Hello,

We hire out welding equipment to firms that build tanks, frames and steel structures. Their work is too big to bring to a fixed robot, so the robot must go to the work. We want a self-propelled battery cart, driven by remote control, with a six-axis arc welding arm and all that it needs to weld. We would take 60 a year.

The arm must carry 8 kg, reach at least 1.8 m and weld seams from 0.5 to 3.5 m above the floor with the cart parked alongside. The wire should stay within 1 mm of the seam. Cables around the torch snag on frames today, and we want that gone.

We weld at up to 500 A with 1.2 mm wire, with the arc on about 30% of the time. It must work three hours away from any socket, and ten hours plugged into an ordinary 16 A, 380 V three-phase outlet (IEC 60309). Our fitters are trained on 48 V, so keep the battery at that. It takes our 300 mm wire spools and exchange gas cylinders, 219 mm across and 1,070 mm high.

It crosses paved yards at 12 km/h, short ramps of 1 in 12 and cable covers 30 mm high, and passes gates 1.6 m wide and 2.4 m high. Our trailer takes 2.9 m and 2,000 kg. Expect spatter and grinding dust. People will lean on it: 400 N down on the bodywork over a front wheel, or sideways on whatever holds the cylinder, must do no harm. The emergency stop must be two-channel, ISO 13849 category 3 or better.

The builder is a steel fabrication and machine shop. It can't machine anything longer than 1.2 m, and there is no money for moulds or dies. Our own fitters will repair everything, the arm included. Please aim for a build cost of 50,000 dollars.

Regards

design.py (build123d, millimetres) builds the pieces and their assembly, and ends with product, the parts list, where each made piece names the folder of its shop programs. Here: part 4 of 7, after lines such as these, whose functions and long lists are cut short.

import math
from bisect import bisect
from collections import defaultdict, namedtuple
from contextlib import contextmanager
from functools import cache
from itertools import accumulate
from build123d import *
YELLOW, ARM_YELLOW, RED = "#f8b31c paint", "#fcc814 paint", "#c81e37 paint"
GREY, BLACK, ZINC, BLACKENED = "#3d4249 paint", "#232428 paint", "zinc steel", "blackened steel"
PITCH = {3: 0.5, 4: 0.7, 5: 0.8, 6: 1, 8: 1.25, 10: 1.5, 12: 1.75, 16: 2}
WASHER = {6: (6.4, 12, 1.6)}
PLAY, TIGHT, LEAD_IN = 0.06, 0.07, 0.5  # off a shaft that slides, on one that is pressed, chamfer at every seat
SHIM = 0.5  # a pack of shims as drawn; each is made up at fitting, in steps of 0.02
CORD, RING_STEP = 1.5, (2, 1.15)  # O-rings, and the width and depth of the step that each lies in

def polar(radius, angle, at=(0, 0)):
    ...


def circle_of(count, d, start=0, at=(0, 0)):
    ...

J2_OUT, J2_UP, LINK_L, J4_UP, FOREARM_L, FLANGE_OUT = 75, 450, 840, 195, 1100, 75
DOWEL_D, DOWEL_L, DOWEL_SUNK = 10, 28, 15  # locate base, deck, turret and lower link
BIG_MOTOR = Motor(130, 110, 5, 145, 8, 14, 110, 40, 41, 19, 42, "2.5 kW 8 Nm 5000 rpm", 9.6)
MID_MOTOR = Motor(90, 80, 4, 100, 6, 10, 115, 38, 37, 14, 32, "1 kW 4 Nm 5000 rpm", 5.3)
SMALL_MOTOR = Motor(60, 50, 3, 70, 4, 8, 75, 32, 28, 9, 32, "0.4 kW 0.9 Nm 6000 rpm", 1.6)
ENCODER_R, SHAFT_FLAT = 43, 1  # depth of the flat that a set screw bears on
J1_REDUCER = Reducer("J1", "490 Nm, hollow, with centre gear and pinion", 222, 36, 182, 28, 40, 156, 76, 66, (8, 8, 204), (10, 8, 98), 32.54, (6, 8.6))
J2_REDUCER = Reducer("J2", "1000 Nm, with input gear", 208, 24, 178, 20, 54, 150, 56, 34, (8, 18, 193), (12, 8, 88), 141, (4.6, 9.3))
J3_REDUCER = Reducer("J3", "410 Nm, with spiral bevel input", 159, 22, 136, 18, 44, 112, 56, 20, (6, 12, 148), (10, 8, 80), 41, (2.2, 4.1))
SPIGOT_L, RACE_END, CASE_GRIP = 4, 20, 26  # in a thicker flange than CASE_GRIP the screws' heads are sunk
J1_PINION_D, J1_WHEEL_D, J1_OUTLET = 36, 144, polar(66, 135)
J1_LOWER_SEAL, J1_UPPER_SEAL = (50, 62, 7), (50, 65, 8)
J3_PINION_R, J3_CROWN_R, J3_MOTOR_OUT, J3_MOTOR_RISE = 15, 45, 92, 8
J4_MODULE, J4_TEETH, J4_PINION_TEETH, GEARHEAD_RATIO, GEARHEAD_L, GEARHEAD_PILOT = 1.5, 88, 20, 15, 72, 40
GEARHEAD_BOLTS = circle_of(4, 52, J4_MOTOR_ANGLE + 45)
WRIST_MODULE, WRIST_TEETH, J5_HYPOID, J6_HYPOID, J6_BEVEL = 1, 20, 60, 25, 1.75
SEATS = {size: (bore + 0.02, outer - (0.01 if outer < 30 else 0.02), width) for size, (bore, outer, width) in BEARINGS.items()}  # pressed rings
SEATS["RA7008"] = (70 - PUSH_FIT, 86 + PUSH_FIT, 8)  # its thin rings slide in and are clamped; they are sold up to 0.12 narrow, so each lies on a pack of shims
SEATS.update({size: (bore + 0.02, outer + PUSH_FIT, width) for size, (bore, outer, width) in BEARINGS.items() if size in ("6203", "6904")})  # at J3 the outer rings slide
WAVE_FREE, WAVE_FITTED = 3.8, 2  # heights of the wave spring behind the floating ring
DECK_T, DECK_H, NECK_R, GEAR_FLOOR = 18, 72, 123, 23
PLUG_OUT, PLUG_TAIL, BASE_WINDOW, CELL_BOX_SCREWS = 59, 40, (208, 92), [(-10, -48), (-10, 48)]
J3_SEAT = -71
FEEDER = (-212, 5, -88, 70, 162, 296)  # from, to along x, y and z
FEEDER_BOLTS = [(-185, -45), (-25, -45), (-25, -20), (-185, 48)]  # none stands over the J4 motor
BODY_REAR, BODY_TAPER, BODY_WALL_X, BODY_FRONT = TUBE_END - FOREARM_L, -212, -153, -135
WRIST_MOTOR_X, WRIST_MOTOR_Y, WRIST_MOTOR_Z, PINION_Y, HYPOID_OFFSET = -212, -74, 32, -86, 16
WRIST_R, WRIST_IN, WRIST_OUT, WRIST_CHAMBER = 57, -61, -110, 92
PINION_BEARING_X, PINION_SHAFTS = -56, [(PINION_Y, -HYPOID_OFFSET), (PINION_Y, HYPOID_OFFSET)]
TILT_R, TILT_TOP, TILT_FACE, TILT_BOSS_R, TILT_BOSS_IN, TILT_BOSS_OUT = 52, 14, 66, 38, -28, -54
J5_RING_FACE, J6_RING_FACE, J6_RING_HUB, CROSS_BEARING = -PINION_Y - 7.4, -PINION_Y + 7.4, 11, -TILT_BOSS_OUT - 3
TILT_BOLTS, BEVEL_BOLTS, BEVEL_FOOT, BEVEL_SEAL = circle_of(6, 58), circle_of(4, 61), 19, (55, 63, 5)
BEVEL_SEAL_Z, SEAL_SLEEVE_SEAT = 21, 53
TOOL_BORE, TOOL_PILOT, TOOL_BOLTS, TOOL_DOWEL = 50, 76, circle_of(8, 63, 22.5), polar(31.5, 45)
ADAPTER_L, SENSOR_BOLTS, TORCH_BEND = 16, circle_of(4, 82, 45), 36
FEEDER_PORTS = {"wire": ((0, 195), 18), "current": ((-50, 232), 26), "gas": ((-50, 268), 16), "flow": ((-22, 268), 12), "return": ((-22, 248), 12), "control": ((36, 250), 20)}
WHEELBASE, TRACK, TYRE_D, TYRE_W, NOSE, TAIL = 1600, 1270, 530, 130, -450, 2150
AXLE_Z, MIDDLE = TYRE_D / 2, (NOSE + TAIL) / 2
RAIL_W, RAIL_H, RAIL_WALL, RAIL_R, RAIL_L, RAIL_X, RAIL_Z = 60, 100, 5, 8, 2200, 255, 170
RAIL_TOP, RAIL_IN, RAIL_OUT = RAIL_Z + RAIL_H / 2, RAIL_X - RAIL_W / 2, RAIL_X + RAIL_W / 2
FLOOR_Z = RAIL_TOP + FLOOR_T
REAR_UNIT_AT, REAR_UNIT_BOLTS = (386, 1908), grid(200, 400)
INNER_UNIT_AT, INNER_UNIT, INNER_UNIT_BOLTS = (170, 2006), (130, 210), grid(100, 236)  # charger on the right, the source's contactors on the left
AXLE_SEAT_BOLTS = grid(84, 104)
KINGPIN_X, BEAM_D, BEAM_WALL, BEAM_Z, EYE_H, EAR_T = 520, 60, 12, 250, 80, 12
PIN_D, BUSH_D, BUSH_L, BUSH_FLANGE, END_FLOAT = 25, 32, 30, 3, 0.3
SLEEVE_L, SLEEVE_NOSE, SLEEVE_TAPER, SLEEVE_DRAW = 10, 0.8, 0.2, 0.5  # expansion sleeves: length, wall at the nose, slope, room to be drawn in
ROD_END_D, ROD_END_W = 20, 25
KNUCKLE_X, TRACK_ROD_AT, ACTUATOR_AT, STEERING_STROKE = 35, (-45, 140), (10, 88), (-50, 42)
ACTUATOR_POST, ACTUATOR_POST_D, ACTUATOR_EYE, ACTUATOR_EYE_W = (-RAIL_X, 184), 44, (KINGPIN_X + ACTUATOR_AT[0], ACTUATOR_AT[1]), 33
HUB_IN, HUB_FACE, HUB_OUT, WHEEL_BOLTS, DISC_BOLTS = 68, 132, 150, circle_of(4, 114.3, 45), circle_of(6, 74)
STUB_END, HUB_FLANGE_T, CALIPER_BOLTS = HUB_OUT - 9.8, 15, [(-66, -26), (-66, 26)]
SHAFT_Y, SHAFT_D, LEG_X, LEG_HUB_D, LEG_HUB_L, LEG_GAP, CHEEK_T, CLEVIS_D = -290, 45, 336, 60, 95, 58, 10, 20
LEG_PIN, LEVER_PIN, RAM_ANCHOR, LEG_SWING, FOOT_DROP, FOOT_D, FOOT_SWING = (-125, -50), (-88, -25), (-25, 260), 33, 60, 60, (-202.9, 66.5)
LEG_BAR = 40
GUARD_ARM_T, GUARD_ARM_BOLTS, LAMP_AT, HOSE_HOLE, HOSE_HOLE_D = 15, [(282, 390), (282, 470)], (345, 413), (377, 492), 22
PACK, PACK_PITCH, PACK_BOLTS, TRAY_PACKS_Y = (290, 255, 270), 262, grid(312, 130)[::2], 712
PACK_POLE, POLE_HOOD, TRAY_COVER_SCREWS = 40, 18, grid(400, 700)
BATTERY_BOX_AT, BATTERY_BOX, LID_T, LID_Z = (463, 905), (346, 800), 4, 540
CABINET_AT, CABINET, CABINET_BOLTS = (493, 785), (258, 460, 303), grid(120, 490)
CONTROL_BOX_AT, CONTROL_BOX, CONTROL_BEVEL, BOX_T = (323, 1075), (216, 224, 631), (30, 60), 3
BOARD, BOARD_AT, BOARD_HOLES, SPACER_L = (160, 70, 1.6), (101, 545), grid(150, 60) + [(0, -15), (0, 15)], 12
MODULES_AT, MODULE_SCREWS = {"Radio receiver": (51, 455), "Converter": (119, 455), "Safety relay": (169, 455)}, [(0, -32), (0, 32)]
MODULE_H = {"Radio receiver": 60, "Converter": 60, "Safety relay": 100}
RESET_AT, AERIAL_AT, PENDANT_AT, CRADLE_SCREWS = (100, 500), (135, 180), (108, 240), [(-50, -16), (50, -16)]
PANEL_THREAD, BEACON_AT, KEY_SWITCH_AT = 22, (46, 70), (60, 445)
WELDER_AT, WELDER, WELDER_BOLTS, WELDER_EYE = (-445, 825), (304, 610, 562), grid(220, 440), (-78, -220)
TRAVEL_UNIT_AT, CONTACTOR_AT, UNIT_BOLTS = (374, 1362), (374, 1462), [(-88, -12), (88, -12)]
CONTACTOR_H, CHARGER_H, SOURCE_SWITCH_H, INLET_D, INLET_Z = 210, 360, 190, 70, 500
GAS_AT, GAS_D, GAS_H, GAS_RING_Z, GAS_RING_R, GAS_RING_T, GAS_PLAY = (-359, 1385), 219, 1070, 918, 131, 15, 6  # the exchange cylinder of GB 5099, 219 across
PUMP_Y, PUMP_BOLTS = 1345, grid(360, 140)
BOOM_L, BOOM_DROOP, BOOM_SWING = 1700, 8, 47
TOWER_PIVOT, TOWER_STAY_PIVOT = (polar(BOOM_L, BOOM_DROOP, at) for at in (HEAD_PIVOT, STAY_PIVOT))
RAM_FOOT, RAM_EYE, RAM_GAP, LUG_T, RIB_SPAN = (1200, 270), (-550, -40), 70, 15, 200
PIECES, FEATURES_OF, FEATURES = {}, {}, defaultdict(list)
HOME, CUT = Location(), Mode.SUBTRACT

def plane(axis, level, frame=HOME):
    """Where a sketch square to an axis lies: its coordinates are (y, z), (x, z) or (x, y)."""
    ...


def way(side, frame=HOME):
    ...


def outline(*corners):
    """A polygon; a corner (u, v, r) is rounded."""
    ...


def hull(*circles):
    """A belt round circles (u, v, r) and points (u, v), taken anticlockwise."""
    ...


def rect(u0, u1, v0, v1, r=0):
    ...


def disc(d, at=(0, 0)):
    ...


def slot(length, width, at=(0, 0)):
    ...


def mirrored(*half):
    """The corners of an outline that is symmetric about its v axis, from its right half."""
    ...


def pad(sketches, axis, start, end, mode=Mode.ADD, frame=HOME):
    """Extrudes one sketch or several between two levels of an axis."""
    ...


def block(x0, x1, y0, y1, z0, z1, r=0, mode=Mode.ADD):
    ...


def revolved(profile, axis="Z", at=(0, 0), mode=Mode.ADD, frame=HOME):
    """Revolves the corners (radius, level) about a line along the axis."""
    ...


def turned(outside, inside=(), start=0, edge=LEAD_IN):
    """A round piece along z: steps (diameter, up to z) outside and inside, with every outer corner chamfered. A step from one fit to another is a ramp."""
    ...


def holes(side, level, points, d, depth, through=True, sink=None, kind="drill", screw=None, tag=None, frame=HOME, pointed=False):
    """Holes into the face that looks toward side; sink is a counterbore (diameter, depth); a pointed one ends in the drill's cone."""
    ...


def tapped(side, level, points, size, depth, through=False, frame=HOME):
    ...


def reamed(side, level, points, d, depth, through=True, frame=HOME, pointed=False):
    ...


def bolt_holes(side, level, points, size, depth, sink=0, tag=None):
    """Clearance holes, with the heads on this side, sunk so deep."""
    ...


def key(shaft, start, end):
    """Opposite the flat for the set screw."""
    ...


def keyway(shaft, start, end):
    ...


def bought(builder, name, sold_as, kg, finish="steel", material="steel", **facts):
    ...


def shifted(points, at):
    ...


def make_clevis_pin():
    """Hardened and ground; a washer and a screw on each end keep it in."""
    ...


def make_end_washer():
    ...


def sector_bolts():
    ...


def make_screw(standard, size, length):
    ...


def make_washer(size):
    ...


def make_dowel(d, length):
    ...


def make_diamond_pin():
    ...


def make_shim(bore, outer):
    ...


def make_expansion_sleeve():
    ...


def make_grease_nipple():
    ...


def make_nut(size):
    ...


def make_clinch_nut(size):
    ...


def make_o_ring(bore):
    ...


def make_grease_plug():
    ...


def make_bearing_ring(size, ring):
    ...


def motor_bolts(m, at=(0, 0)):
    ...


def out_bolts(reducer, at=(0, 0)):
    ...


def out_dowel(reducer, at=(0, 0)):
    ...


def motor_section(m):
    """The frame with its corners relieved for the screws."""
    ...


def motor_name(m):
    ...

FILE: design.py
@cache
def make_brake(m):
    with BuildPart() as p:
        pad((motor_section(m) - disc(m.shaft + 1)).face(), "Z", -m.stator - m.brake, -m.stator)
    return bought(p, f"Motor {m.frame} brake", motor_name(m), 0.16 * m.kg, GREY)


def motor_sockets(m):
    """The floors of the sockets for power and for signals, z outward: in the back of the small motor, in the side of the others."""
    back = -m.stator - m.brake - m.encoder
    return [Pos(ENCODER_R - 8, u, back + 22) * Rot(0, 90, 0) if m is not SMALL_MOTOR else Pos(u, 0, back + 5) * Rot(180, 0, 0) for u in (-10, 10)]


@cache
def make_encoder(m):
    """The end cap, with its keyed sockets."""
    top, r = -m.stator - m.brake, min(m.frame / 2 - 3, ENCODER_R)
    with BuildPart() as p:
        revolved([(0, top - m.encoder), (r, top - m.encoder, 6), (r, top), (m.shaft / 2 + 0.5, top), (m.shaft / 2 + 0.5, top - 11), (0, top - 11)])
        for socket in motor_sockets(m):
            pad(outline((-7, -7), (7, -7), (7, 3), (3, 7), (-7, 7)), "Z", 0, 8, CUT, socket)
    return bought(p, f"Motor {m.frame} encoder", motor_name(m), 0.04 * m.kg, "black plastic", "PBT-GF30")


def reducer_name(r):
    case, out = ("{1} x M{0} on {2}".format(*bolts) for bolts in (r.case_bolts, r.out_bolts))
    return f"cycloidal reducer {r.model}, {r.ratio}:1, {r.flange} x {r.back + r.length}, flanges to order: case pilot {r.pilot}, {case}; output spigot {r.spigot}, {out}"


@cache
def make_reducer_case(r):
    """The pin ring, with the outer races of the angular contact pair."""
    size, count, d = r.case_bolts
    with BuildPart() as p:
        turned([(r.pilot - PLAY, 0), (r.flange, r.flange_t), (r.pilot - 2, r.length - 3)],
               [(r.carrier + 0.1, -6), (r.carrier + 10.1, RACE_END), (r.carrier + 0.1, r.length - 11), (r.carrier + 14, r.length - 3)], start=-r.back)
        for at in circle_of(count, d, 180 / count):
            bolt_holes("+Z", r.flange_t, [at], size, r.flange_t, sink=max(r.flange_t - CASE_GRIP, 0), tag="sector" if at in sector_bolts() else None)
    return bought(p, f"{r.joint} reducer case", reducer_name(r), r.kg[0], GREY if r is J1_REDUCER else ARM_YELLOW)


@cache
def make_reducer_carrier(r):
    """The output flange, with the cranks and cycloid discs in it."""
    bores = {"J1": [(r.bore, r.length - 16), (J1_UPPER_SEAL[1], r.length - 8), (r.bore - 10, r.length + SPIGOT_L)],
             "J2": [(r.bore, r.length - 8), (0, r.length + SPIGOT_L)],
             "J3": [(SEATS["6904"][1], SEATS["6904"][2] + WAVE_FITTED - r.back), (r.bore, r.length - 8), (0, r.length + SPIGOT_L)]}
    with BuildPart() as p:
        turned([(r.carrier, -5.95), (r.carrier + 10, RACE_END - 0.05), (r.carrier, r.length), (r.spigot - PLAY, r.length + SPIGOT_L)], bores[r.joint], start=-r.back)
        reamed("+Z", r.length, out_dowel(r), DOWEL_D, DOWEL_SUNK, through=False)
        if r is J1_REDUCER:
            holes("+Z", r.length, [J1_OUTLET], 6, r.length + r.back)
            tapped("+Z", r.length, out_bolts(r), r.out_bolts[0], 18)
        else:
            bolt_holes("-Z", -r.back, out_bolts(r), r.out_bolts[0], r.back + r.length, sink=r.out_bolts[0] + 2)
    return bought(p, f"{r.joint} reducer carrier", reducer_name(r), r.kg[1])


@cache
def make_j1_centre_gear():
    top = DECK_H + J1_REDUCER.length - GEAR_FLOOR - 9
    with BuildPart() as p:
        turned([(50, 0), (55, 2), (J1_WHEEL_D - 0.4, 18), (J1_REDUCER.bore - 0.1, top - 15), (J1_UPPER_SEAL[0], top)], [(42, top)], start=-15)
    return bought(p, "J1 centre gear", reducer_name(J1_REDUCER), 2.2)


@cache
def make_j1_pinion():
    with BuildPart() as p:
        turned([(32, 24), (J1_PINION_D - 0.4, 42)], [(BIG_MOTOR.shaft, 42)], start=8)
        keyway(BIG_MOTOR.shaft, 0, BIG_MOTOR.shaft_l)
        tapped("+X", 16, [(0, 16)], 6, 8, through=True)
    return bought(p, "J1 pinion", reducer_name(J1_REDUCER), 0.16)


@cache
def make_j2_input_gear():
    with BuildPart() as p:
        turned([(32, 50), (22, 84)], [(BIG_MOTOR.shaft, BIG_MOTOR.shaft_l), (0, 84)], start=8)
        keyway(BIG_MOTOR.shaft, 0, BIG_MOTOR.shaft_l)
        tapped("+X", 16, [(0, 16)], 6, 8, through=True)
    return bought(p, "J2 input gear", reducer_name(J2_REDUCER), 0.28)


@cache
def make_j3_bevel_pinion():
    """A pack of shims on the end of the motor's shaft sets its depth in the mesh."""
    heel, floor = J3_MOTOR_OUT - J3_CROWN_R, MID_MOTOR.shaft_l + SHIM
    with BuildPart() as p:
        revolved([(7, 7), (13, 7), (13, heel - 4), (J3_PINION_R, heel), (J3_PINION_R - 4, heel + 12), (0, heel + 12), (0, floor), (7, floor)])
        keyway(MID_MOTOR.shaft, 0, MID_MOTOR.shaft_l)
        tapped("+X", 13, [(0, 16)], 5, 7, through=True)
    return bought(p, "J3 bevel pinion", reducer_name(J3_REDUCER), 0.18)


@cache
def make_j3_crown_shaft():
    """Crown wheel and sun gear in one, from the plane of the arm; it runs in the elbow cover and in the reducer's carrier.
    Shims behind the cover's bearing set the backlash. The other bearing floats, and its wave spring holds the shaft against them, as the teeth do."""
    seat = -J3_SEAT - J3_REDUCER.back
    with BuildPart() as p:
        revolved([(0, -48), (8.5, -48), (8.5, -36), (11, -36), (11, -26), (J3_CROWN_R, -26), (J3_CROWN_R, -J3_PINION_R - 0.5), (J3_CROWN_R - 12, -J3_PINION_R + 3.5),
                  (J3_CROWN_R - 14, -18), (12, -18), (12, seat), (10, seat), (10, seat + 9), (9.5, seat + 9.5), (9.5, 104), (0, 104)])
    return bought(p, "J3 crown shaft", reducer_name(J3_REDUCER), 0.8)


GEARHEAD = f"planetary gearbox for overhung pinions, size 60, {GEARHEAD_RATIO}:1, 3 arcmin, with taper roller output bearings for 2700 N and 150 Nm of tilt"


@cache
def make_gearhead_case():
    with BuildPart() as p:
        pad(rect(-30, 30, -30, 30, 6), "Z", -GEARHEAD_L, 16 - GEARHEAD_L)
        turned([(59, 0), (GEARHEAD_PILOT - PLAY, 3)], start=-GEARHEAD_L + 1)
        revolved([(0, -GEARHEAD_L), (25, -GEARHEAD_L), (25, 4 - GEARHEAD_L), (20, 4 - GEARHEAD_L), (20, -12), (7.03, -12), (7.03, 3), (0, 3)], mode=CUT)
        tapped("+Z", 0, GEARHEAD_BOLTS, 4, 10)
        tapped("-Z", -GEARHEAD_L, motor_bolts(SMALL_MOTOR), SMALL_MOTOR.bolt, 10)
    return bought(p, "Gearhead case", GEARHEAD, 1.1, BLACK)


@cache
def make_gearhead_output():
    with BuildPart() as p:
        turned([(39.9, -12.1), (14, 38)], start=-34)
        block(7 - SHAFT_FLAT, 10, -10, 10, 6, 38, mode=CUT)
        key(14, 12, 37)
    return bought(p, "Gearhead output", GEARHEAD, 0.4)


@cache
def make_gearhead_sun():
    with BuildPart() as p:
        turned([(20, GEARHEAD_L - 34.5)], [(SMALL_MOTOR.shaft, SMALL_MOTOR.shaft_l), (0, GEARHEAD_L - 34.5)], start=8)
        tapped("+X", 10, [(0, 16)], 4, 7, through=True)
    return bought(p, "Gearhead sun", GEARHEAD, 0.06)


def hypoid_name(joint):
    return f"hypoid reducer set, lapped pinion and ring, {J5_HYPOID if joint == 'J5' else J6_HYPOID}:1"


@cache
def make_hypoid_pinion(joint):
    """Along the forearm, from the wrist centre."""
    heel, toe = (-42, -30) if joint == "J5" else (-28, -16)
    tail, thread = WRIST_MOTOR_X + 24, (BODY_FRONT - 6, BODY_FRONT + 2)
    with BuildPart() as p:
        turned([(9, thread[0]), (10, thread[1]), (12, PINION_BEARING_X - SHIM), (16, PINION_BEARING_X + 3), (12, heel), (14, toe)], start=tail, edge=0.3)
        block(4.5 - SHAFT_FLAT, 9, -9, 9, tail, tail + 19, mode=CUT)
    return bought(p, f"{joint} hypoid pinion", hypoid_name(joint), 0.14, threads=[{"male": True, "d": 10, "pitch": 0.75, "from": [0, 0, thread[1]], "to": [0, 0, thread[0]]}])


@cache
def make_j5_hypoid_ring():
    """Outward from the plane of the arm, like the three that follow."""
    back, face = 8 - WRIST_IN + SHIM, J5_RING_FACE
    with BuildPart() as p:
        turned([(75, back + 3), (88, face)], [(44, back + 5), (68, face)], start=back)
        bolt_holes("+Z", back + 5, TILT_BOLTS, 4, 5, sink=3)
    return bought(p, "J5 hypoid ring", hypoid_name("J5"), 0.22)


@cache
def make_j6_hypoid_ring():
    with BuildPart() as p:
        turned([(26, J6_RING_FACE), (64, -WRIST_OUT - 6), (19, -WRIST_OUT - 4)], [(15 - 0.02, -WRIST_OUT - 4)], start=J6_RING_FACE - J6_RING_HUB)
        keyway(15, 0, -WRIST_OUT)
    return bought(p, "J6 hypoid ring", hypoid_name("J6"), 0.26)


BEVEL_SET = f"spiral bevel reducer set, lapped pinion and hollow ring, {J6_BEVEL}:1"


@cache
def make_cross_shaft():
    shoulder, end = CROSS_BEARING - SHIM, 3 - WRIST_OUT
    with BuildPart() as p:
        revolved([(0, 33), (18.4, 33), (21.8, 39), (21.8, 44), (10, 46), (10, shoulder), (7.5, shoulder), (7.5, end - LEAD_IN), (7, end), (0, end)])
        keyway(15, -PINION_Y, 16 - PINION_Y)
    return bought(p, "J6 cross shaft", BEVEL_SET, 0.2)


@cache
def make_cross_shaft_key():
    with BuildPart() as p:
        key(15, -PINION_Y, 16 - PINION_Y)
    return bought(p, "Parallel key", "parallel key DIN 6885 B 5 x 5 x 16", 0.003)


@cache
def make_bevel_ring():
    top, seat, floor = TILT_FACE - 8 - SHIM, BEVEL_SEAL[1] / 2, BEVEL_SEAL_Z + BEVEL_SEAL[2]
    with BuildPart() as p:
        revolved([(seat, BEVEL_FOOT), (33, BEVEL_FOOT), (39, 22.4), (39, 30), (37.5, 32), (37.5, top), (27, top), (27, top - 4), (TOOL_BORE / 2, top - 4),
                  (TOOL_BORE / 2, floor + 3), (seat - 3, floor + 3), (seat - 3, floor), (seat, floor)])
        tapped("+Z", top, BEVEL_BOLTS, 4, 10)
    return bought(p, "J6 bevel ring", BEVEL_SET, 0.7)


def socket_name(s):
    return f"keyed circular flange socket with angled plug, shell {s.shell}, {s.contacts}"


@cache
def make_socket(s):
    half, bore = s.flange / 2, s.d - 7
    with BuildPart() as p:
        pad(rect(-half, half, -half, half, 4), "Z", 0, 3)
        turned([(s.d, 22)], start=-12)
        pad(disc(bore), "Z", -2, 22, CUT)  # down to the contact insert
        block(-1.5, 1.5, bore / 2 - 2, bore / 2 + 1, 6, 22)  # key
        bolt_holes("+Z", 3, s.screws, 3, 3)
    return bought(p, f"{s.name} socket", socket_name(s), s.d / 450, ZINC)


@cache
def make_plug(s):
    with BuildPart() as p:
        revolved([(0, 22), (s.d / 2 + 2, 22), (s.d / 2 + 2, 36), (s.d / 2, 38), (s.d / 2, PLUG_OUT + s.trunk, 8), (0, PLUG_OUT + s.trunk)])
        pad(disc(s.trunk + 8, (0, PLUG_OUT)), "X", 0, PLUG_TAIL)  # cable clamp
    return bought(p, f"{s.name} plug", socket_name(s), s.d / 220, ZINC)


@cache
def make_encoder_battery():
    with BuildPart() as p:
        pad(rect(-14, 14, -53, 53, 4), "Z", 0, 3)
        pad(rect(-22, 22, -42, 42, 4), "Z", 0, 38)
        bolt_holes("+Z", 3, [(0, z) for _, z in CELL_BOX_SCREWS], 3, 3)
    return bought(p, "Encoder battery", "encoder back-up battery pack 6 V in its holder", 0.3, "black plastic", "ABS")


# ================================================================ torch and feeder
TORCH = "water-cooled robot MIG torch 500 A with collision sensor, whose lead runs under the torch cable's smooth, spatter-proof jacket"
NECK_START, NECK_STRAIGHT, NECK_BEND_R = 146, 62, 90


def neck_end():
    """Where the torch's neck has ended its bend."""
    return Pos(NECK_BEND_R, 0, NECK_START + NECK_STRAIGHT) * Rot(0, TORCH_BEND, 0) * Pos(-NECK_BEND_R, 0, 0)


@cache
def make_collision_sensor():
    with BuildPart() as p:
        revolved([(16, 0), (48, 0), (48, 10), (46, 12), (46, 30), (16, 30)])
        bolt_holes("+Z", 30, SENSOR_BOLTS, 5, 30, sink=24)
    return bought(p, "Collision sensor", TORCH, 0.55, "black plastic", "aluminium")


@cache
def make_torch_collar():
    with BuildPart() as p:
        turned([(88, 38)], [(32, 38)], start=30, edge=1)
        holes("+Z", 38, SENSOR_BOLTS, 10, 8)
    return bought(p, "Torch collar", TORCH, 0.1, "aluminium", "aluminium")


@cache
def make_torch_body():
    with BuildPart() as p:
        revolved([(11, 38), (35, 38), (36, 44), (36, 62), (35, 64), (35, 76), (29, 80), (27, 100), (22, 104), (20, 122), (17, 125), (16, NECK_START), (8, NECK_START), (8, NECK_START - 1), (11, NECK_START - 1)])
    return bought(p, "Torch body", TORCH, 0.7, "black plastic", "PA6-GF30")


@cache
def make_torch_neck():
    top = NECK_START + NECK_STRAIGHT
    with BuildPart() as p:
        pad(disc(19), "Z", NECK_START, top)
        pad(disc(16), "Z", NECK_START - 1, NECK_START)  # meets the torch cable
        revolve(plane("Z", top) * disc(19), Axis((NECK_BEND_R, 0, top), (0, 1, 0)), TORCH_BEND)
        revolved([(0, 0), (9.5, 0), (9.5, 14), (13.5, 16), (13.5, 30), (12.5, 31), (12.5, 92), (10, 112), (8.5, 112), (8.5, 84), (4, 84), (3, 114), (0, 114)], frame=neck_end())  # nozzle and tip
    return bought(p, "Torch neck", TORCH, 0.6, "chrome", "copper")


FEEDER_UNIT = "four-roll robot wire feeder 24 V 100 W with gas valve"


@cache
def make_feeder():
    x0, x1, y0, y1, z0, z1 = FEEDER
    with BuildPart() as p:
        pad(rect(y0, y1, z0, z1, 8), "X", x0, x1)
        pad([slot(60, 7, (x, z0 + z)) for x in (x0 + 50, x1 - 58) for z in (16, 34, 52, 102, 120)], "Y", y0, y0 + 4, CUT)  # louvres
        revolved([(0, x1), (24, x1), (24, x1 + 36), (18, x1 + 38), (18, x1 + 84), (0, x1 + 84)], "X", (0, J4_UP))  # torch socket
        pad(outline((x1, z1 - 72), (x1 + 34, z1 - 72, 8), (x1 + 28, z1 - 10, 14), (x1, z1 - 10)), "Y", -34, 24)  # latch
        pad(rect(x1 - 18, x1 - 4, z0 + 10, z0 + 28, 2), "Y", y0 - 4, y0)  # the lid's catch
        for at, d in FEEDER_PORTS.values():
            pad(disc(d, at), "X", x0 - 34, x0)
        tapped("-Z", z0, FEEDER_BOLTS, 6, 14)
    return bought(p, "Wire feeder", FEEDER_UNIT, 5.8, "#3a3534 plastic", "PA6-GF30")


# ================================================================ cart: bought units
WHEEL = "wheel 530 x 130: pneumatic tyre on a 12 inch steel rim, 4 x 114.3"
TRANSAXLE = "transaxle: motor 48 V 5 kW, 20:1 gearbox with differential, encoder and spring brake of 60 Nm"
STEERING_ACTUATOR = "electric linear actuator 48 V 6 kN with self-locking lead screw, end switches and position sensor"


@cache
def make_tyre():
    r, half = TYRE_D / 2, TYRE_W / 2
    side = [(153, 48), (166, 48), (195, half, 60), (r - 22, half, 50), (r - 3, half - 12, 14), (r, 20, 200)]
    with BuildPart() as p:
        revolved([*side, *((c[0], -c[1], *c[2:]) for c in side[::-1])])
        revolved([(150, -38), (170, -38), (200, -55, 30), (r - 16, -55, 30), (r - 16, 55, 30), (200, 55, 30), (170, 38), (150, 38)], mode=CUT)
        for z in (-36, -12, 12, 36):  # tread
            revolved([(r - 7, z - 2), (r + 1, z - 2.5), (r + 1, z + 2.5), (r - 7, z + 2)], mode=CUT)
        with PolarLocations(r - 4, 44), Locations(Pos(0, 0, 53) * Rot(20, 0, 0), Pos(0, 0, -53) * Rot(20, 0, 0)):
            Box(14, 3, 26, mode=CUT)
    return bought(p, "Tyre", WHEEL, 6.5, "#3c3a39 rubber", "rubber NR")


@cache
def make_rim():
    face = KINGPIN_X + HUB_FACE - TRACK / 2
    with BuildPart() as p:
        revolved([(166, -48), (153, -48), (153, 48), (166, 48), (166, 53), (149, 53), (149, 36), (100, 40), (78, face + 5), (36, face + 5), (36, face), (80, face),
                  (102, 35), (149, 31), (149, -53), (166, -53)])
        bolt_holes("+Z", face + 5, WHEEL_BOLTS, 12, 5)
        holes("+Z", 42, circle_of(8, 248), 28, 13)
    return bought(p, "Rim", WHEEL, 5, "#8d8a86 paint")


@cache
def make_transaxle():
    end, seat = KINGPIN_X + HUB_FACE - 17.5, RAIL_TOP + 10 - AXLE_Z
    with BuildPart() as p:
        revolved([(0, -end), (90, -end), (90, 50 - end), (34, 60 - end), (34, -20), (84, 30), (84, 110), (34, 160), (34, end - 60), (90, end - 50), (90, end), (0, end)], "X")
        pad(hull((0, 0, 78), (165, 45, 90)), "X", 35, 105)
        pad(disc(170, (165, 45)), "X", -200, 35)  # motor
        pad(disc(30.1), "X", -end, end, CUT)
        for x in (-RAIL_X, RAIL_X):
            block(x - 54, x + 54, -66, 66, seat, seat + 15, r=8)
            bolt_holes("+Z", seat + 15, shifted(AXLE_SEAT_BOLTS, (x, 0)), 10, 15)
            pad(disc(50.1), "X", math.copysign(end - 25, x) - 10.05, math.copysign(end - 25, x) + 10.05, CUT)
    return bought(p, "Transaxle", TRANSAXLE, 88, BLACK)


@cache
def make_half_shaft():
    face = KINGPIN_X + HUB_FACE
    with BuildPart() as p:
        turned([(30, face - 52.5), (50, face - 32.5), (30, face - HUB_FLANGE_T), (140, face), (72 - 0.2, face + 14)], start=120)
        tapped("+Z", face, WHEEL_BOLTS, 12, HUB_FLANGE_T, through=True)
    return bought(p, "Half shaft", TRANSAXLE, 5)


@cache
def make_caliper():
    """From the middle of the brake disc, x outward."""
    back = KNUCKLE_X + EAR_T - HUB_IN + 2.5
    with BuildPart() as p:
        pad(rect(-126, -54, -40, 40, 12), "X", back, 22)
        pad(rect(-126, -84, -36, 36, 10), "X", back - 30, back)
        pad([disc(26, (-105, z)) for z in (-17, 17)], "X", back - 36, back)  # pistons
        pad(disc(206), "X", -3, 3, CUT)
        tapped("-X", back, CALIPER_BOLTS, 8, 12)
    return bought(p, "Caliper", "hydraulic two-piston brake caliper for a 200 x 5 disc", 1.1, "aluminium", "aluminium")


@cache
def make_track_rod():
    half, face = KINGPIN_X + TRACK_ROD_AT[0], ROD_END_W / 2 - 0.1
    with BuildPart() as p:
        pad(disc(20), "X", -half, half)
        pad([disc(46, (x, 0)) for x in (-half, half)], "Z", -face, face)
        holes("+Z", face, [(-half, 0), (half, 0)], ROD_END_D + 0.02, 2 * face)
    return bought(p, "Track rod", f"adjustable track rod with two rod ends, bore {ROD_END_D}", 2.6, BLACK)


@cache
def make_shoulder_screw(d, length):
    size, thread, head = 16, 22, 14
    with BuildPart() as p:
        turned([(size, 0), (d, length), (1.5 * d, length + head)], start=-thread)
        with BuildSketch(Plane.XY.offset(length + head)):
            RegularPolygon(d / 4, 6, major_radius=False)
        extrude(amount=-head / 2, mode=CUT)
    return bought(p, f"Shoulder screw {d}x{length}", f"shoulder screw {d} x {length}, M{size}, class 12.9", p.part.volume * 7.85e-6, BLACKENED,
                  threads=[{"male": True, "d": size, "pitch": PITCH[size], "from": [0, 0, 0], "to": [0, 0, -thread]}])


def swung(at, angle, about=(0, 0)):
    return polar(math.hypot(*at), math.degrees(math.atan2(at[1], at[0])) + angle, about)


Ram = namedtuple("Ram", "name sold_as bore barrel rod pin eye_w length stroke barrel_l kg finish")
SENSOR_Z, VALVE_HALF, SWITCH_PORT, SWITCH_L = 140, 20, (-35, 76), 40
RAM_TOP = swung(RAM_EYE, BOOM_DROOP, TOWER_PIVOT)
LIFT_STROKE = round(math.dist(RAM_FOOT, swung(RAM_EYE, BOOM_DROOP - BOOM_SWING, TOWER_PIVOT)) - math.dist(RAM_FOOT, RAM_TOP))
LEG_STROKE = math.floor(10 * (math.dist(RAM_ANCHOR, swung(LEVER_PIN, LEG_SWING)) - math.dist(RAM_ANCHOR, LEVER_PIN))) / 10
LIFT_RAM = Ram("Lift ram", "hydraulic cylinder 63/35, 160 bar, with load-holding valve and absolute stroke sensor of 0.01 mm", 63, 76, 35, PIN_D, RAM_GAP - 1, math.dist(RAM_FOOT, RAM_TOP), (0, LIFT_STROKE), 570, (10, 6.5), BLACK)
LEG_RAM = Ram("Leg ram", "hydraulic cylinder 40/22, 160 bar, with load-holding valve and two end switches", 40, 50, 22, CLEVIS_D, LEG_GAP - 1, math.dist(RAM_ANCHOR, LEVER_PIN), (0, LEG_STROKE), 180, (2.4, 1.3), RED)
STEERING_RAM = Ram("Steering actuator", STEERING_ACTUATOR, 36, 50, 25, 20.05, ACTUATOR_EYE_W - 0.2, math.dist(ACTUATOR_POST, ACTUATOR_EYE), STEERING_STROKE, 480, (5, 2), BLACK)


def ram_eye(r, z):
    """A bushed eye about x."""
    revolved([(r.pin / 2, -r.eye_w / 2), (0.8 * r.pin, -r.eye_w / 2), (0.8 * r.pin, -0.32 * r.eye_w), (1.4 * r.pin, -0.32 * r.eye_w, 5), (1.4 * r.pin, 0.32 * r.eye_w, 5),
              (0.8 * r.pin, 0.32 * r.eye_w), (0.8 * r.pin, r.eye_w / 2), (r.pin / 2, r.eye_w / 2)], "X", (0, z))

@cache
def make_ram_barrel(r):
    """Along z from its fixed eye; the piston stops on both ends of the bore."""
    gland = r.barrel_l - 30
    with BuildPart() as p:
        turned([(0.9 * r.rod, 45), (r.barrel, r.barrel_l)], [(0, gland - r.stroke[1] + r.stroke[0] - 30), (r.bore, gland), (r.rod + PLAY, r.barrel_l)], start=r.pin, edge=1)
        ram_eye(r, 0)
        if r is STEERING_RAM:
            pad(hull((0, 0, 24.5), (62, 0, 32)), "Z", 60, 110)
            pad(disc(62, (62, 0)), "Z", 110, 260)  # motor
        else:
            block(-VALVE_HALF, VALVE_HALF, -r.barrel / 2 - 22, -r.bore / 2 - 2, 60, 120, r=3)  # valve block
            block(-10, 10, -r.barrel / 2 - 18, -r.bore / 2 - 2, SENSOR_Z - 10, SENSOR_Z + 10, r=2)  # the sensor's socket
        if r is LEG_RAM:
            tapped("-X", -VALVE_HALF, [SWITCH_PORT], 10, 10)  # gauge port of the piston side
    return bought(p, f"{r.name} barrel", r.sold_as, r.kg[0], r.finish)


@cache
def make_ram_rod(r):
    piston = r.barrel_l - 30 - r.stroke[1]
    with BuildPart() as p:
        turned([(r.bore - PLAY, piston), (r.rod, r.length - 40), (0.9 * r.rod, r.length - r.pin)], start=piston - 30)
        ram_eye(r, r.length)
    return bought(p, f"{r.name} rod", r.sold_as, r.kg[1], RED if r is LEG_RAM else "chrome")


@cache
def make_pressure_switch():
    with BuildPart() as p:
        turned([(10, 0), (22, SWITCH_L)], start=-9)
        with BuildSketch():
            RegularPolygon(12, 6, major_radius=False)
        extrude(amount=14)
    return bought(p, "Pressure switch", f"hydraulic pressure switch M10, 24 V, set to {LEG_BAR} bar, proof to 300", 0.08, ZINC,
                  threads=[{"male": True, "d": 10, "pitch": PITCH[10], "from": [0, 0, 0], "to": [0, 0, -9]}])


def footed_case(width, depth, height, bolts, size=8, foot=4):
    """A case on a base plate that stands out for its screws."""
    x, y = (max(abs(at[k]) for at in bolts) + size + 2 for k in (0, 1))
    block(-x, x, -y, y, 0, foot, r=3)
    block(-width / 2, width / 2, -depth / 2, depth / 2, 0, height, r=6)
    bolt_holes("+Z", foot, bolts, size, foot)


BATTERY = "lithium-ion battery 48 V 140 Ah with nickel manganese cobalt cells, protection board, thermistor, 160 A terminal fuse and insulating terminal hood"


@cache
def make_battery():
    with BuildPart() as p:
        footed_case(*PACK, PACK_BOLTS)
        block(-PACK_POLE - 18, PACK_POLE + 18, -POLE_HOOD, POLE_HOOD, PACK[2], PACK[2] + 28, r=5)  # insulating hood over both poles and the fuse; the cables enter through its sides
    return bought(p, "Battery", BATTERY, 50, "#2b3a55 paint")


@cache
def make_pump_unit():
    with BuildPart() as p:
        footed_case(90, 160, 200, PUMP_BOLTS)
        pad(disc(130, (0, 100)), "X", -165, -45)
        pad(rect(-55, 55, 20, 230, 16), "X", 45, 165)
        block(-130, -80, -40, 20, 158, 205, r=6)  # motor contactor
    return bought(p, "Pump unit", "hydraulic power unit 48 V 2.2 kW 160 bar with motor contactor, tank, relief valve, hand pump, three solenoid valves and a brake valve", 29, BLACK)


@cache
def make_inverter():
    with BuildPart() as p:
        footed_case(260, 370, 385, REAR_UNIT_BOLTS)
        pad([slot(180, 8, (0, z)) for z in range(70, 290, 30)], "Y", 181, 185, CUT)
    return bought(p, "Inverter", "inverter 48 V to three-phase 380 V, 32 kW, with fans and output breaker", 84, "#b9bcc0 paint")


@cache
def make_water_cooler():
    with BuildPart() as p:
        footed_case(250, 370, 300, REAR_UNIT_BOLTS)
        pad(disc(56, (0, -120)), "Z", 300, 322)
        pad([slot(180, 8, (0, z)) for z in range(70, 260, 30)], "Y", 181, 185, CUT)
    return bought(p, "Water cooler", "torch water cooler 380 V 260 W with flow switch, filled", 24, RED)


CONTACTORS = ("battery disconnect unit 48 V 1000 A: lockable isolator, main contactor with precharge, two drive contactors of 250 A in series with mirror contacts, "
              "24 V coils, fuses of 800, 200, 160, 80 and 10 A")


@cache
def make_deck_unit(name):
    sold_as, height, kg = {"Travel controller": ("travel and steering controller 48 V 350 A with 24 V logic", 150, 4), "Contactor box": (CONTACTORS, CONTACTOR_H, 7)}[name]
    with BuildPart() as p:
        footed_case(156, 88, height, UNIT_BOLTS)
    return bought(p, name, sold_as, kg, "aluminium", "aluminium")


@cache
def make_charger():
    back, inlet, hood = INNER_UNIT[1] / 2, (0, INLET_Z - FLOOR_Z), TAIL - INNER_UNIT_AT[1]
    with BuildPart() as p:
        footed_case(*INNER_UNIT, CHARGER_H, INNER_UNIT_BOLTS)
        pad((disc(INLET_D, inlet) - disc(INLET_D - 12, inlet)).face(), "Y", back, hood)
        pad([slot(100, 8, (0, z)) for z in range(70, 200, 30)], "Y", back - 4, back, CUT)
    return bought(p, "Charger", "on-board charger, three-phase 380 V to 48 V, 6.6 kW, 120 A, with fan, fuses and a 16 A inlet of IEC 60309", 11, "aluminium", "aluminium")


@cache
def make_source_switch():
    with BuildPart() as p:
        footed_case(*INNER_UNIT, SOURCE_SWITCH_H, INNER_UNIT_BOLTS)
    return bought(p, "Source contactors", "enclosed safety contactor pair, three-pole 380 V 65 A, in series, with 24 V coils and mirror contacts", 3.5, "#b9bcc0 paint")


@cache
def make_isolator_handle():
    with BuildPart() as p:
        pad(disc(54, (44, 0)), "Z", CONTACTOR_H, CONTACTOR_H + 12)
        pad(slot(60, 14, (44, 0)), "Z", CONTACTOR_H + 12, CONTACTOR_H + 34)
    return bought(p, "Isolator handle", CONTACTORS, 0.06, "red plastic", "PA6-GF30 V0")


WELDING_SOURCE = "MIG welding source 380 V, 500 A, 12 to 45 V"


@cache
def make_welding_source():
    (x, y), z = (size / 2 for size in WELDER[:2]), WELDER[2]
    with BuildPart() as p:
        pad(outline(*mirrored((x, 0), (x, z - 22, 8), (x - 44, z, 8))), "Y", 14 - y, y)
        block(44 - x, x - 44, -y, 14 - y, z - 34, z)  # handle bar
        pad([outline((14 - y, h), (14 - y, h + 22), (-y, h + 6), (-y, h)) for h in range(150, 300, 32)], "X", 14 - x, x - 14)  # louvres
        pad([disc(36, (u, 120)) for u in (-80, 80)], "Y", y, y + 20)  # current sockets
        tapped("-Z", 0, WELDER_BOLTS, 8, 14)
        tapped("+Z", z, [WELDER_EYE], 8, 15)
    return bought(p, "Welding source", WELDING_SOURCE, 53, "#2e2d30 paint")


@cache
def make_source_bezel():
    (x, y), z = (size / 2 for size in WELDER[:2]), WELDER[2]
    with BuildPart() as p:
        pad(outline(*mirrored((x - 44, 358), (x - 44, 312), (x, 312, 6), (x, z - 22, 8), (x - 44, z - 2), (x - 44, 376))), "Y", -y, 14 - y)
        pad([rect(u - 6, u + 6, 370, 460) for u in (4, 52)], "Y", 12 - y, 14 - y)
        pad([disc(24, (u, 462)) for u in (4, 52)], "Y", -y - 6, 14 - y)  # knobs
    return bought(p, "Source bezel", WELDING_SOURCE, 1.2, "#d81e46 plastic", "ABS")


@cache
def make_source_panel():
    x, y = (size / 2 for size in WELDER[:2])
    with BuildPart() as p:
        block(48 - x, x - 48, 6 - y, 12 - y, 376, 506)
        holes("-Y", 6 - y, [(4, 462), (52, 462)], 24, 6)
        pad([rect(u, u + 36, 480, 496) for u in (-70, -14, 34)] + [rect(u, u + 20, h, h + 12) for u in range(-90, 90, 32) for h in (390, 414)], "Y", 6 - y, 8 - y, CUT)
    return bought(p, "Source panel", WELDING_SOURCE, 0.8, "#b4b7b4 plastic", "PC")


CONTROLLER = "robot controller 380 V 3 kVA: processor, six-axis servo amplifier, brake outputs, two-channel stop unit with servo contactors, process inputs, touch sensing and arc tracking"


@cache
def make_controller():
    (x, y), z = (size / 2 for size in CABINET[:2]), CABINET[2]
    with BuildPart() as p:
        block(3 - x, x - 3, 3 - y, y - 3, 0, z - 12, r=8)
        block(-x - 8, x + 8, -y - 8, y + 8, z - 12, z, r=8)
        pad([outline((3 - y, h), (3 - y, h + 12), (-y - 2, h + 3), (-y - 2, h)) for h in (78, 98, 118, 162, 182)], "X", -36, 36)  # louvres
        block(-72, 72, -y - 22, y + 22, 0, 4, r=3)
        bolt_holes("+Z", 4, CABINET_BOLTS, 6, 4)
    return bought(p, "Controller", CONTROLLER, 40, "#d9d6cb paint")


@cache
def make_controller_grip():
    y = 3 - CABINET[1] / 2
    with BuildPart() as p:
        pad(rect(-37, 37, 224, 252, 5), "Y", y - 4, y)
        pad(rect(-31, 31, 229, 247, 3), "Y", y - 4, y - 1, CUT)
    return bought(p, "Controller grip", CONTROLLER, 0.03, "black plastic", "ABS")


GAS = "gas cylinder 32 l, argon with 20% carbon dioxide, with valve, regulator and flow meter"
REGULATOR_AT = (-62, 52)


@cache
def make_gas_cylinder():
    r = GAS_D / 2
    with BuildPart() as p:
        revolved([(0, 0), (r, 0, 10), (r, GAS_H - 75, 105), (34, GAS_H - 18), (34, GAS_H), (0, GAS_H)])
    return bought(p, "Gas cylinder", GAS, 52, "#8f8c6e paint")


@cache
def make_gas_regulator():
    with BuildPart() as p:
        turned([(30, 78), (12, 88), (56, 100)], edge=2)
        pad(disc(22, (0, 52)), "X", -130, 0)
        pad([disc(50, REGULATOR_AT), disc(48, (-58, 112)), disc(44, (-122, 50))], "Y", -22, 16)
        pad(disc(12, (-58, 0)), "Z", 60, 100)
        pad(disc(22, (-108, 0)), "Z", 52, 168)
        pad(disc(12, (-122, 0)), "Z", 0, 52)
    return bought(p, "Gas regulator", GAS, 1.8, "chrome", "brass")


@cache
def make_regulator_knob():
    with BuildPart() as p:
        revolved([(0, -22), (20, -22), (20, -38, 4), (11, -38), (11, -34), (0, -34)], "Y", REGULATOR_AT)
    return bought(p, "Regulator knob", GAS, 0.02, "red plastic", "ABS")


@cache
def make_thumb_screw():
    """From its tip."""
    with BuildPart() as p:
        turned([(8, 25), (24, 33)], edge=1)
    return bought(p, "Thumb screw", "knurled thumb screw M8 x 25 with a nylon tip", 0.04, BLACKENED, threads=[{"male": True, "d": 8, "pitch": PITCH[8], "from": [0, 0, 25], "to": [0, 0, 0]}])


@cache
def make_wire_spool():
    with BuildPart() as p:
        revolved([(0, 0), (40, 0), (40, 8), (152, 8, 10), (156, 62), (152, 116, 24), (44, 120), (40, 128, 4), (0, 128)])
        tapped("-Z", 0, [(0, 0)], 12, 24)
    return bought(p, "Wire spool", "welding wire 1.2, spool 300, in a dust cover with braked steel hub", 18, "#3f3b30 plastic", "PP")


def panel_fitting(name, sold_as, profile, kg, finish, tail=16, bore=0):
    """A unit that stands on a panel, with an M22 x 1 neck through it."""
    with BuildPart() as p:
        revolved([(bore / 2, -tail), (PANEL_THREAD / 2, -tail), (PANEL_THREAD / 2, 0), *profile, (bore / 2, profile[-1][1])])
    return bought(p, name, sold_as, kg, finish, "PC", threads=[{"male": True, "d": PANEL_THREAD, "pitch": 1, "from": [0, 0, 0], "to": [0, 0, -tail]}])


@cache
def make_stop_button():
    return panel_fitting("Stop button", "emergency stop button 22, two breaking contacts, 24 V 3 A", [(14, 0), (14, 6), (9, 6), (9, 10), (16, 10), (16, 18, 5)], 0.06, "red plastic")


@cache
def make_key_switch():
    return panel_fitting("Key switch", "key switch 22, 24 V 10 A", [(14, 0), (14, 8), (12, 8), (12, 24, 2)], 0.06, "black plastic")


@cache
def make_reset_button():
    return panel_fitting("Reset button", "push button 22, one making contact, 24 V 3 A", [(14, 0), (14, 8), (11, 8), (11, 10, 1)], 0.04, "blue plastic")


@cache
def make_aerial():
    return panel_fitting("Aerial", "low-profile roof aerial 2.4 GHz with coaxial lead", [(30, 0), (28, 24, 10)], 0.1, "black plastic")


@cache
def make_cable_gland():
    return panel_fitting("Cable gland", "cable gland M22", [(14, 0), (14, 6), (12, 6), (12, 18, 4)], 0.02, "black plastic", bore=13)


BEACON, LAMP = "flashing beacon 24 V 5 W", "LED marker lamp 24 V 2 W"


@cache
def make_beacon_base():
    return panel_fitting("Beacon base", BEACON, [(44, 0), (44, 12), (38, 26)], 0.2, "black plastic")


@cache
def make_beacon_dome():
    with BuildPart() as p:
        revolved([(0, 26), (37, 26), (33, 124, 28), (0, 124)])
    return bought(p, "Beacon dome", BEACON, 0.1, "#f0285a plastic", "PC")


@cache
def make_lamp_bezel():
    return panel_fitting("Lamp bezel", LAMP, [(26, 0), (26, 6, 3), (18, 6), (18, 4), (20, 4), (20, 2)], 0.04, "red plastic", tail=GUARD_ARM_T + 10)


@cache
def make_lamp_lens():
    with BuildPart() as p:
        revolved([(0, 2), (20, 2), (20, 4), (18, 4), (18, 6), (17, 11, 4), (0, 12)])
    return bought(p, "Lamp lens", LAMP, 0.01, "white plastic", "PC")


@cache
def make_panel_nut():
    with BuildPart() as p:
        with BuildSketch():
            RegularPolygon(13.5, 6, major_radius=False)
            Circle(PANEL_THREAD / 2, mode=CUT)
        extrude(amount=6)
    return bought(p, "Panel nut", "panel nut M22 x 1", 0.012, ZINC, threads=[{"male": False, "d": PANEL_THREAD, "pitch": 1, "from": [0, 0, 0], "to": [0, 0, 6]}])


@cache
def make_box_module(name):
    sold_as, width = {"Radio receiver": ("remote control receiver 2.4 GHz, 24 V 3 W, with two stop contacts and aerial socket", 66), "Converter": ("converter 48 V to 24 V 10 A with fuse", 66),
                      "Safety relay": ("safety relay 24 V 3 W, ISO 13849 category 4: two cross-monitored channels, monitored manual reset, four force-guided contacts of 6 A", 28)}[name]
    with BuildPart() as p:
        footed_case(width, 54, MODULE_H[name], MODULE_SCREWS, 3, 3)
    return bought(p, name, sold_as, 0.35, "black plastic", "ABS")


PENDANT = "teach pendant 24 V with three-position enabling switch, two-channel stop button and wall cradle"


@cache
def make_pendant():
    """From the back of the control box, like its cradle"""
    with BuildPart() as p:
        pad(outline(*mirrored((70, 4, 8), (70, 130, 30), (95, 170, 20), (95, 330, 20))), "Y", 4, 56)
        pad([rect(-76, 76, 185, 285, 3)] + [rect(u - 9, u + 9, h, h + 12, 2) for u in range(-48, 49, 24) for h in (112, 132, 152)], "Y", 54, 56, CUT)  # screen and keys
        pad(disc(30, (66, 308)), "Y", 56, 74)  # stop button
    return bought(p, "Teach pendant", PENDANT, 1.1, "#3d4249 plastic", "PC-ABS")


@cache
def make_pendant_cradle():
    with BuildPart() as p:
        pad(rect(-74, 74, -30, 100, 6), "Y", 0, 4)
        block(-74, 74, 0, 60, 0, 94)
        block(-70, 70, 4, 56, 4, 94, mode=CUT)
        block(-10, 10, 20, 60, 0, 94, mode=CUT)  # the lead passes here
        bolt_holes("+Y", 4, CRADLE_SCREWS, 6, 4)
    return bought(p, "Pendant cradle", PENDANT, 0.4, BLACK, "aluminium")


@cache
def make_board_spacer():
    with BuildPart() as p:
        with BuildSketch():
            RegularPolygon(2.75, 6, major_radius=False)
        extrude(amount=SPACER_L)
        pad(disc(3), "Z", -6, 0)
        tapped("+Z", SPACER_L, [(0, 0)], 3, 8)
    return bought(p, "Board spacer", "hexagon spacer M3 x 12, male and female", 0.002, "brass", "brass",
                  threads=[{"male": male, "d": 3, "pitch": PITCH[3], "from": [0, 0, a], "to": [0, 0, b]} for male, a, b in ((True, 0, -6), (False, SPACER_L, SPACER_L - 8))])


# ================================================================ putting it together
PLACES, BODIES, JOINS, JOINTS, STOPS, STEPS, COPIES = defaultdict(list), defaultdict(list), [], [], [], [[]], {}
UP, DOWN, RIGHT, LEFT, FRONT, BACK = (way(side) for side in ("+Z", "-Z", "+X", "-X", "-Y", "+Y"))
SIDES, FLIP, FAR = (1, -1), Rot(180, 0, 0), 2600


def facing(side):
    """Turns a piece so that its z looks toward that side, and its x lies along the sketches' first axis."""
    return Plane((0, 0, 0), way("+Y" if side[1] == "X" else "+X"), way(side)).location


def outward(s):
    return facing("+X" if s > 0 else "-X")


def copy(part, place, body):
    PLACES[part.label].append(place)
    name = f"{part.label}-{len(PLACES[part.label])}"
    BODIES[body].append(name)
    COPIES[name] = (part, place, body)
    return name


def step(names, come):
    """A step of the order: come is the way that it comes from, or a list of moves from its place outward."""
    STEPS[-1].append({"put": list(names), **({"path": [tuple(v) for v in come]} if isinstance(come, list) else {"from": tuple(come), "travel": FAR})})


def put(part, place, body, come=None, **joins):
    """Adds a copy, which comes along its own z unless told otherwise, and joins it: weld=[...], press=[...]."""
    name = copy(part, place, body)
    step([name], way("+Z", place) if come is None else come)
    JOINS.extend([name, other, kind] for kind, others in joins.items() for other in others)
    return name


def put_unit(place, come, *parts):
    """The parts (piece, body) of one bought unit."""
    names = [copy(part, place, body) for part, body in parts]
    step(names, come)
    return names


def screw(name, length, standard="ISO4762", tag=None, far_side=False, come=None):
    """Screws through the clearance holes of a copy."""
    part, place, body = COPIES[name]
    rows = defaultdict(list)
    for h in FEATURES_OF[part.label]["holes"]:
        if h.screw and h.tag == tag:
            seat = place * Plane(h.at - h.out * (h.depth if far_side else h.sink[1] if h.sink else 0), z_dir=-h.out if far_side else h.out).location
            rows[tuple(round(v, 6) for v in way("+Z", seat))].append(copy(make_screw(standard, h.screw, length), seat, body))
    for out, names in rows.items():
        step(names, [Vector(out) * (length + 2), *come] if come else out)


def mouths(name, tag):
    """The holes of a copy that have this tag, each with its place, z outward."""
    part, place, _ = COPIES[name]
    return [(h, place * Plane(h.at, z_dir=h.out).location) for h in FEATURES_OF[part.label]["holes"] if h.tag == tag]


def screw_down(name, length):
    """Screws with washers, for a plastic piece."""
    for h, seat in mouths(name, None):
        put(make_washer(h.screw), seat, COPIES[name][2])
        put(make_screw("ISO4762", h.screw, length), seat * Pos(0, 0, WASHER[h.screw][2]), COPIES[name][2])


def clinch(name, come=None):
    for h, place in mouths(name, "clinch"):
        put(make_clinch_nut(h.screw), place, COPIES[name][2], come and [way("+Z", place) * 5, *come], press=[name])
    return name


def nuts(name, come):
    seats = mouths(name, "nut")
    step([copy(make_nut(h.screw), place, COPIES[name][2]) for h, place in seats], [way("+Z", seats[0][1]) * 15, *come])


def plug(name):
    for _, place in mouths(name, "grease"):
        put(make_grease_plug(), place * Pos(0, 0, -0.5), COPIES[name][2])
    return name


def nipple(name, come=None):
    for _, place in mouths(name, "nipple"):
        put(make_grease_nipple(), place, COPIES[name][2], come and [way("+Z", place) * 10, *come])


def shim(bore, outer, place, body, come=None):
    return put(make_shim(bore, outer), place, body, come)


def diamond_pin(place, at, first, body, holder):
    """Pressed into the face under place, and relieved along the line to the first dowel or the spigot."""
    toward = math.degrees(math.atan2(at[1] - first[1], at[0] - first[0]))
    put(make_diamond_pin(), place * Pos(*at, -DOWEL_SUNK) * Rot(0, 0, toward), body, press=[holder])


def locate(place, points, body, holder):
    first, second = points
    put(make_dowel(DOWEL_D, DOWEL_L), place * Pos(*first, -DOWEL_SUNK), body, press=[holder])
    diamond_pin(place, second, first, body, holder)


def o_ring(bore, mouth, body, depth=RING_STEP[1]):
    put(make_o_ring(bore), mouth * Pos(0, 0, -depth / 2), body)


def set_screw(name, shaft, length):
    """Locks a hub on the flat of its shaft."""
    part, place, body = COPIES[name]
    h = FEATURES_OF[part.label]["holes"][0]
    return put(make_screw("ISO4026", h.d, length), place * Pos(shaft / 2 - SHAFT_FLAT + length, 0, h.at.Z) * facing("+X"), body)


@contextmanager
def group(name, come):
    """What is put inside is built aside, and goes in as one."""
    STEPS.append([])
    yield
    steps = STEPS.pop()
    STEPS[-1].append({"group": name, "steps": steps})
    step(["@" + name], come)


def joint(name, on, moves, place, kind="hinge", **more):
    """A joint about or along the z of a place."""
    JOINTS.append(dict(name=name, type=kind, on=on, moves=moves, at=tuple(place.position), axis=tuple(way("+Z", place)), **more))


def bearing(size, place, outer_body, inner_body, come=None):
    return put_unit(place, way("+Z", place) if come is None else come, (make_bearing_ring(size, "outer"), outer_body), (make_bearing_ring(size, "inner"), inner_body))


def pressed(*pairs):
    JOINS.extend([*pair, "press"] for pair in pairs)


def end_washer(place, body, away=None):
    screw(put(make_end_washer(), place, body, away and [way("+Z", place) * 10, *away]), 20, "ISO4017", come=away)


def pin(part, centre, body, away=None):
    """A pin along the z of centre, with its sleeves, washers and screws; away: the moves that follow where it can't come straight."""
    half = FEATURES_OF[part.label]["holes"][0].at.Z
    put(part, centre, body, away and [way("+Z", centre) * (2 * half + 5), *away])
    for turn in (HOME, FLIP):
        end = centre * turn * Pos(0, 0, half)
        if part is not make_clevis_pin():
            end *= Pos(0, 0, 2 * SLEEVE_DRAW)
            put(make_expansion_sleeve(), end, body, away and [way("+Z", end) * (SLEEVE_L + 2), *away])
        end_washer(end, body, away)


def across(at):
    """A place on the cart's middle plane, z to the right."""
    return Pos(0, *at) * facing("+X")


def ram(r, name, place, come):
    """A cylinder that swings on the frame about the x of its place."""
    joint(f"{name} swing", "frame", f"{name} barrel", place * facing("+X"))
    joint(name, f"{name} barrel", f"{name} rod", place, "slide", range=r.stroke)
    names = put_unit(place, come, (make_ram_barrel(r), f"{name} barrel"), (make_ram_rod(r), f"{name} rod"))
    STOPS.extend(dict(joint=name, at=end, between=names[::-1]) for end in r.stroke)


def aimed(start, end):
    """A place at start (y, z) whose z looks at end."""
    return Pos(0, *start) * Rot(math.degrees(math.atan2(start[0] - end[0], end[1] - start[1])), 0, 0)


STABILISERS = {"front": Pos(0, SHAFT_Y, RAIL_Z), "rear": Pos(0, 2 * MIDDLE - SHAFT_Y, RAIL_Z)}
HAND, SHAFT_BLOCKS, EARTHS = {1: "right", -1: "left"}, {}, {}
BOOM, STAY = (Pos(0, *at) * Rot(BOOM_DROOP, 0, 0) for at in (TOWER_PIVOT, TOWER_STAY_PIVOT))
CONTROL = Pos(*CONTROL_BOX_AT, LID_Z)
PENDANT_PLACE = CONTROL * Pos(PENDANT_AT[0], CONTROL_BOX[1], PENDANT_AT[1])


def turned_over(s, y):
    """The place of a plate that is drawn for the right side and turned over for the left."""
    return Pos(0, y, 0) * Rot(0, 0, 90 - 90 * s)
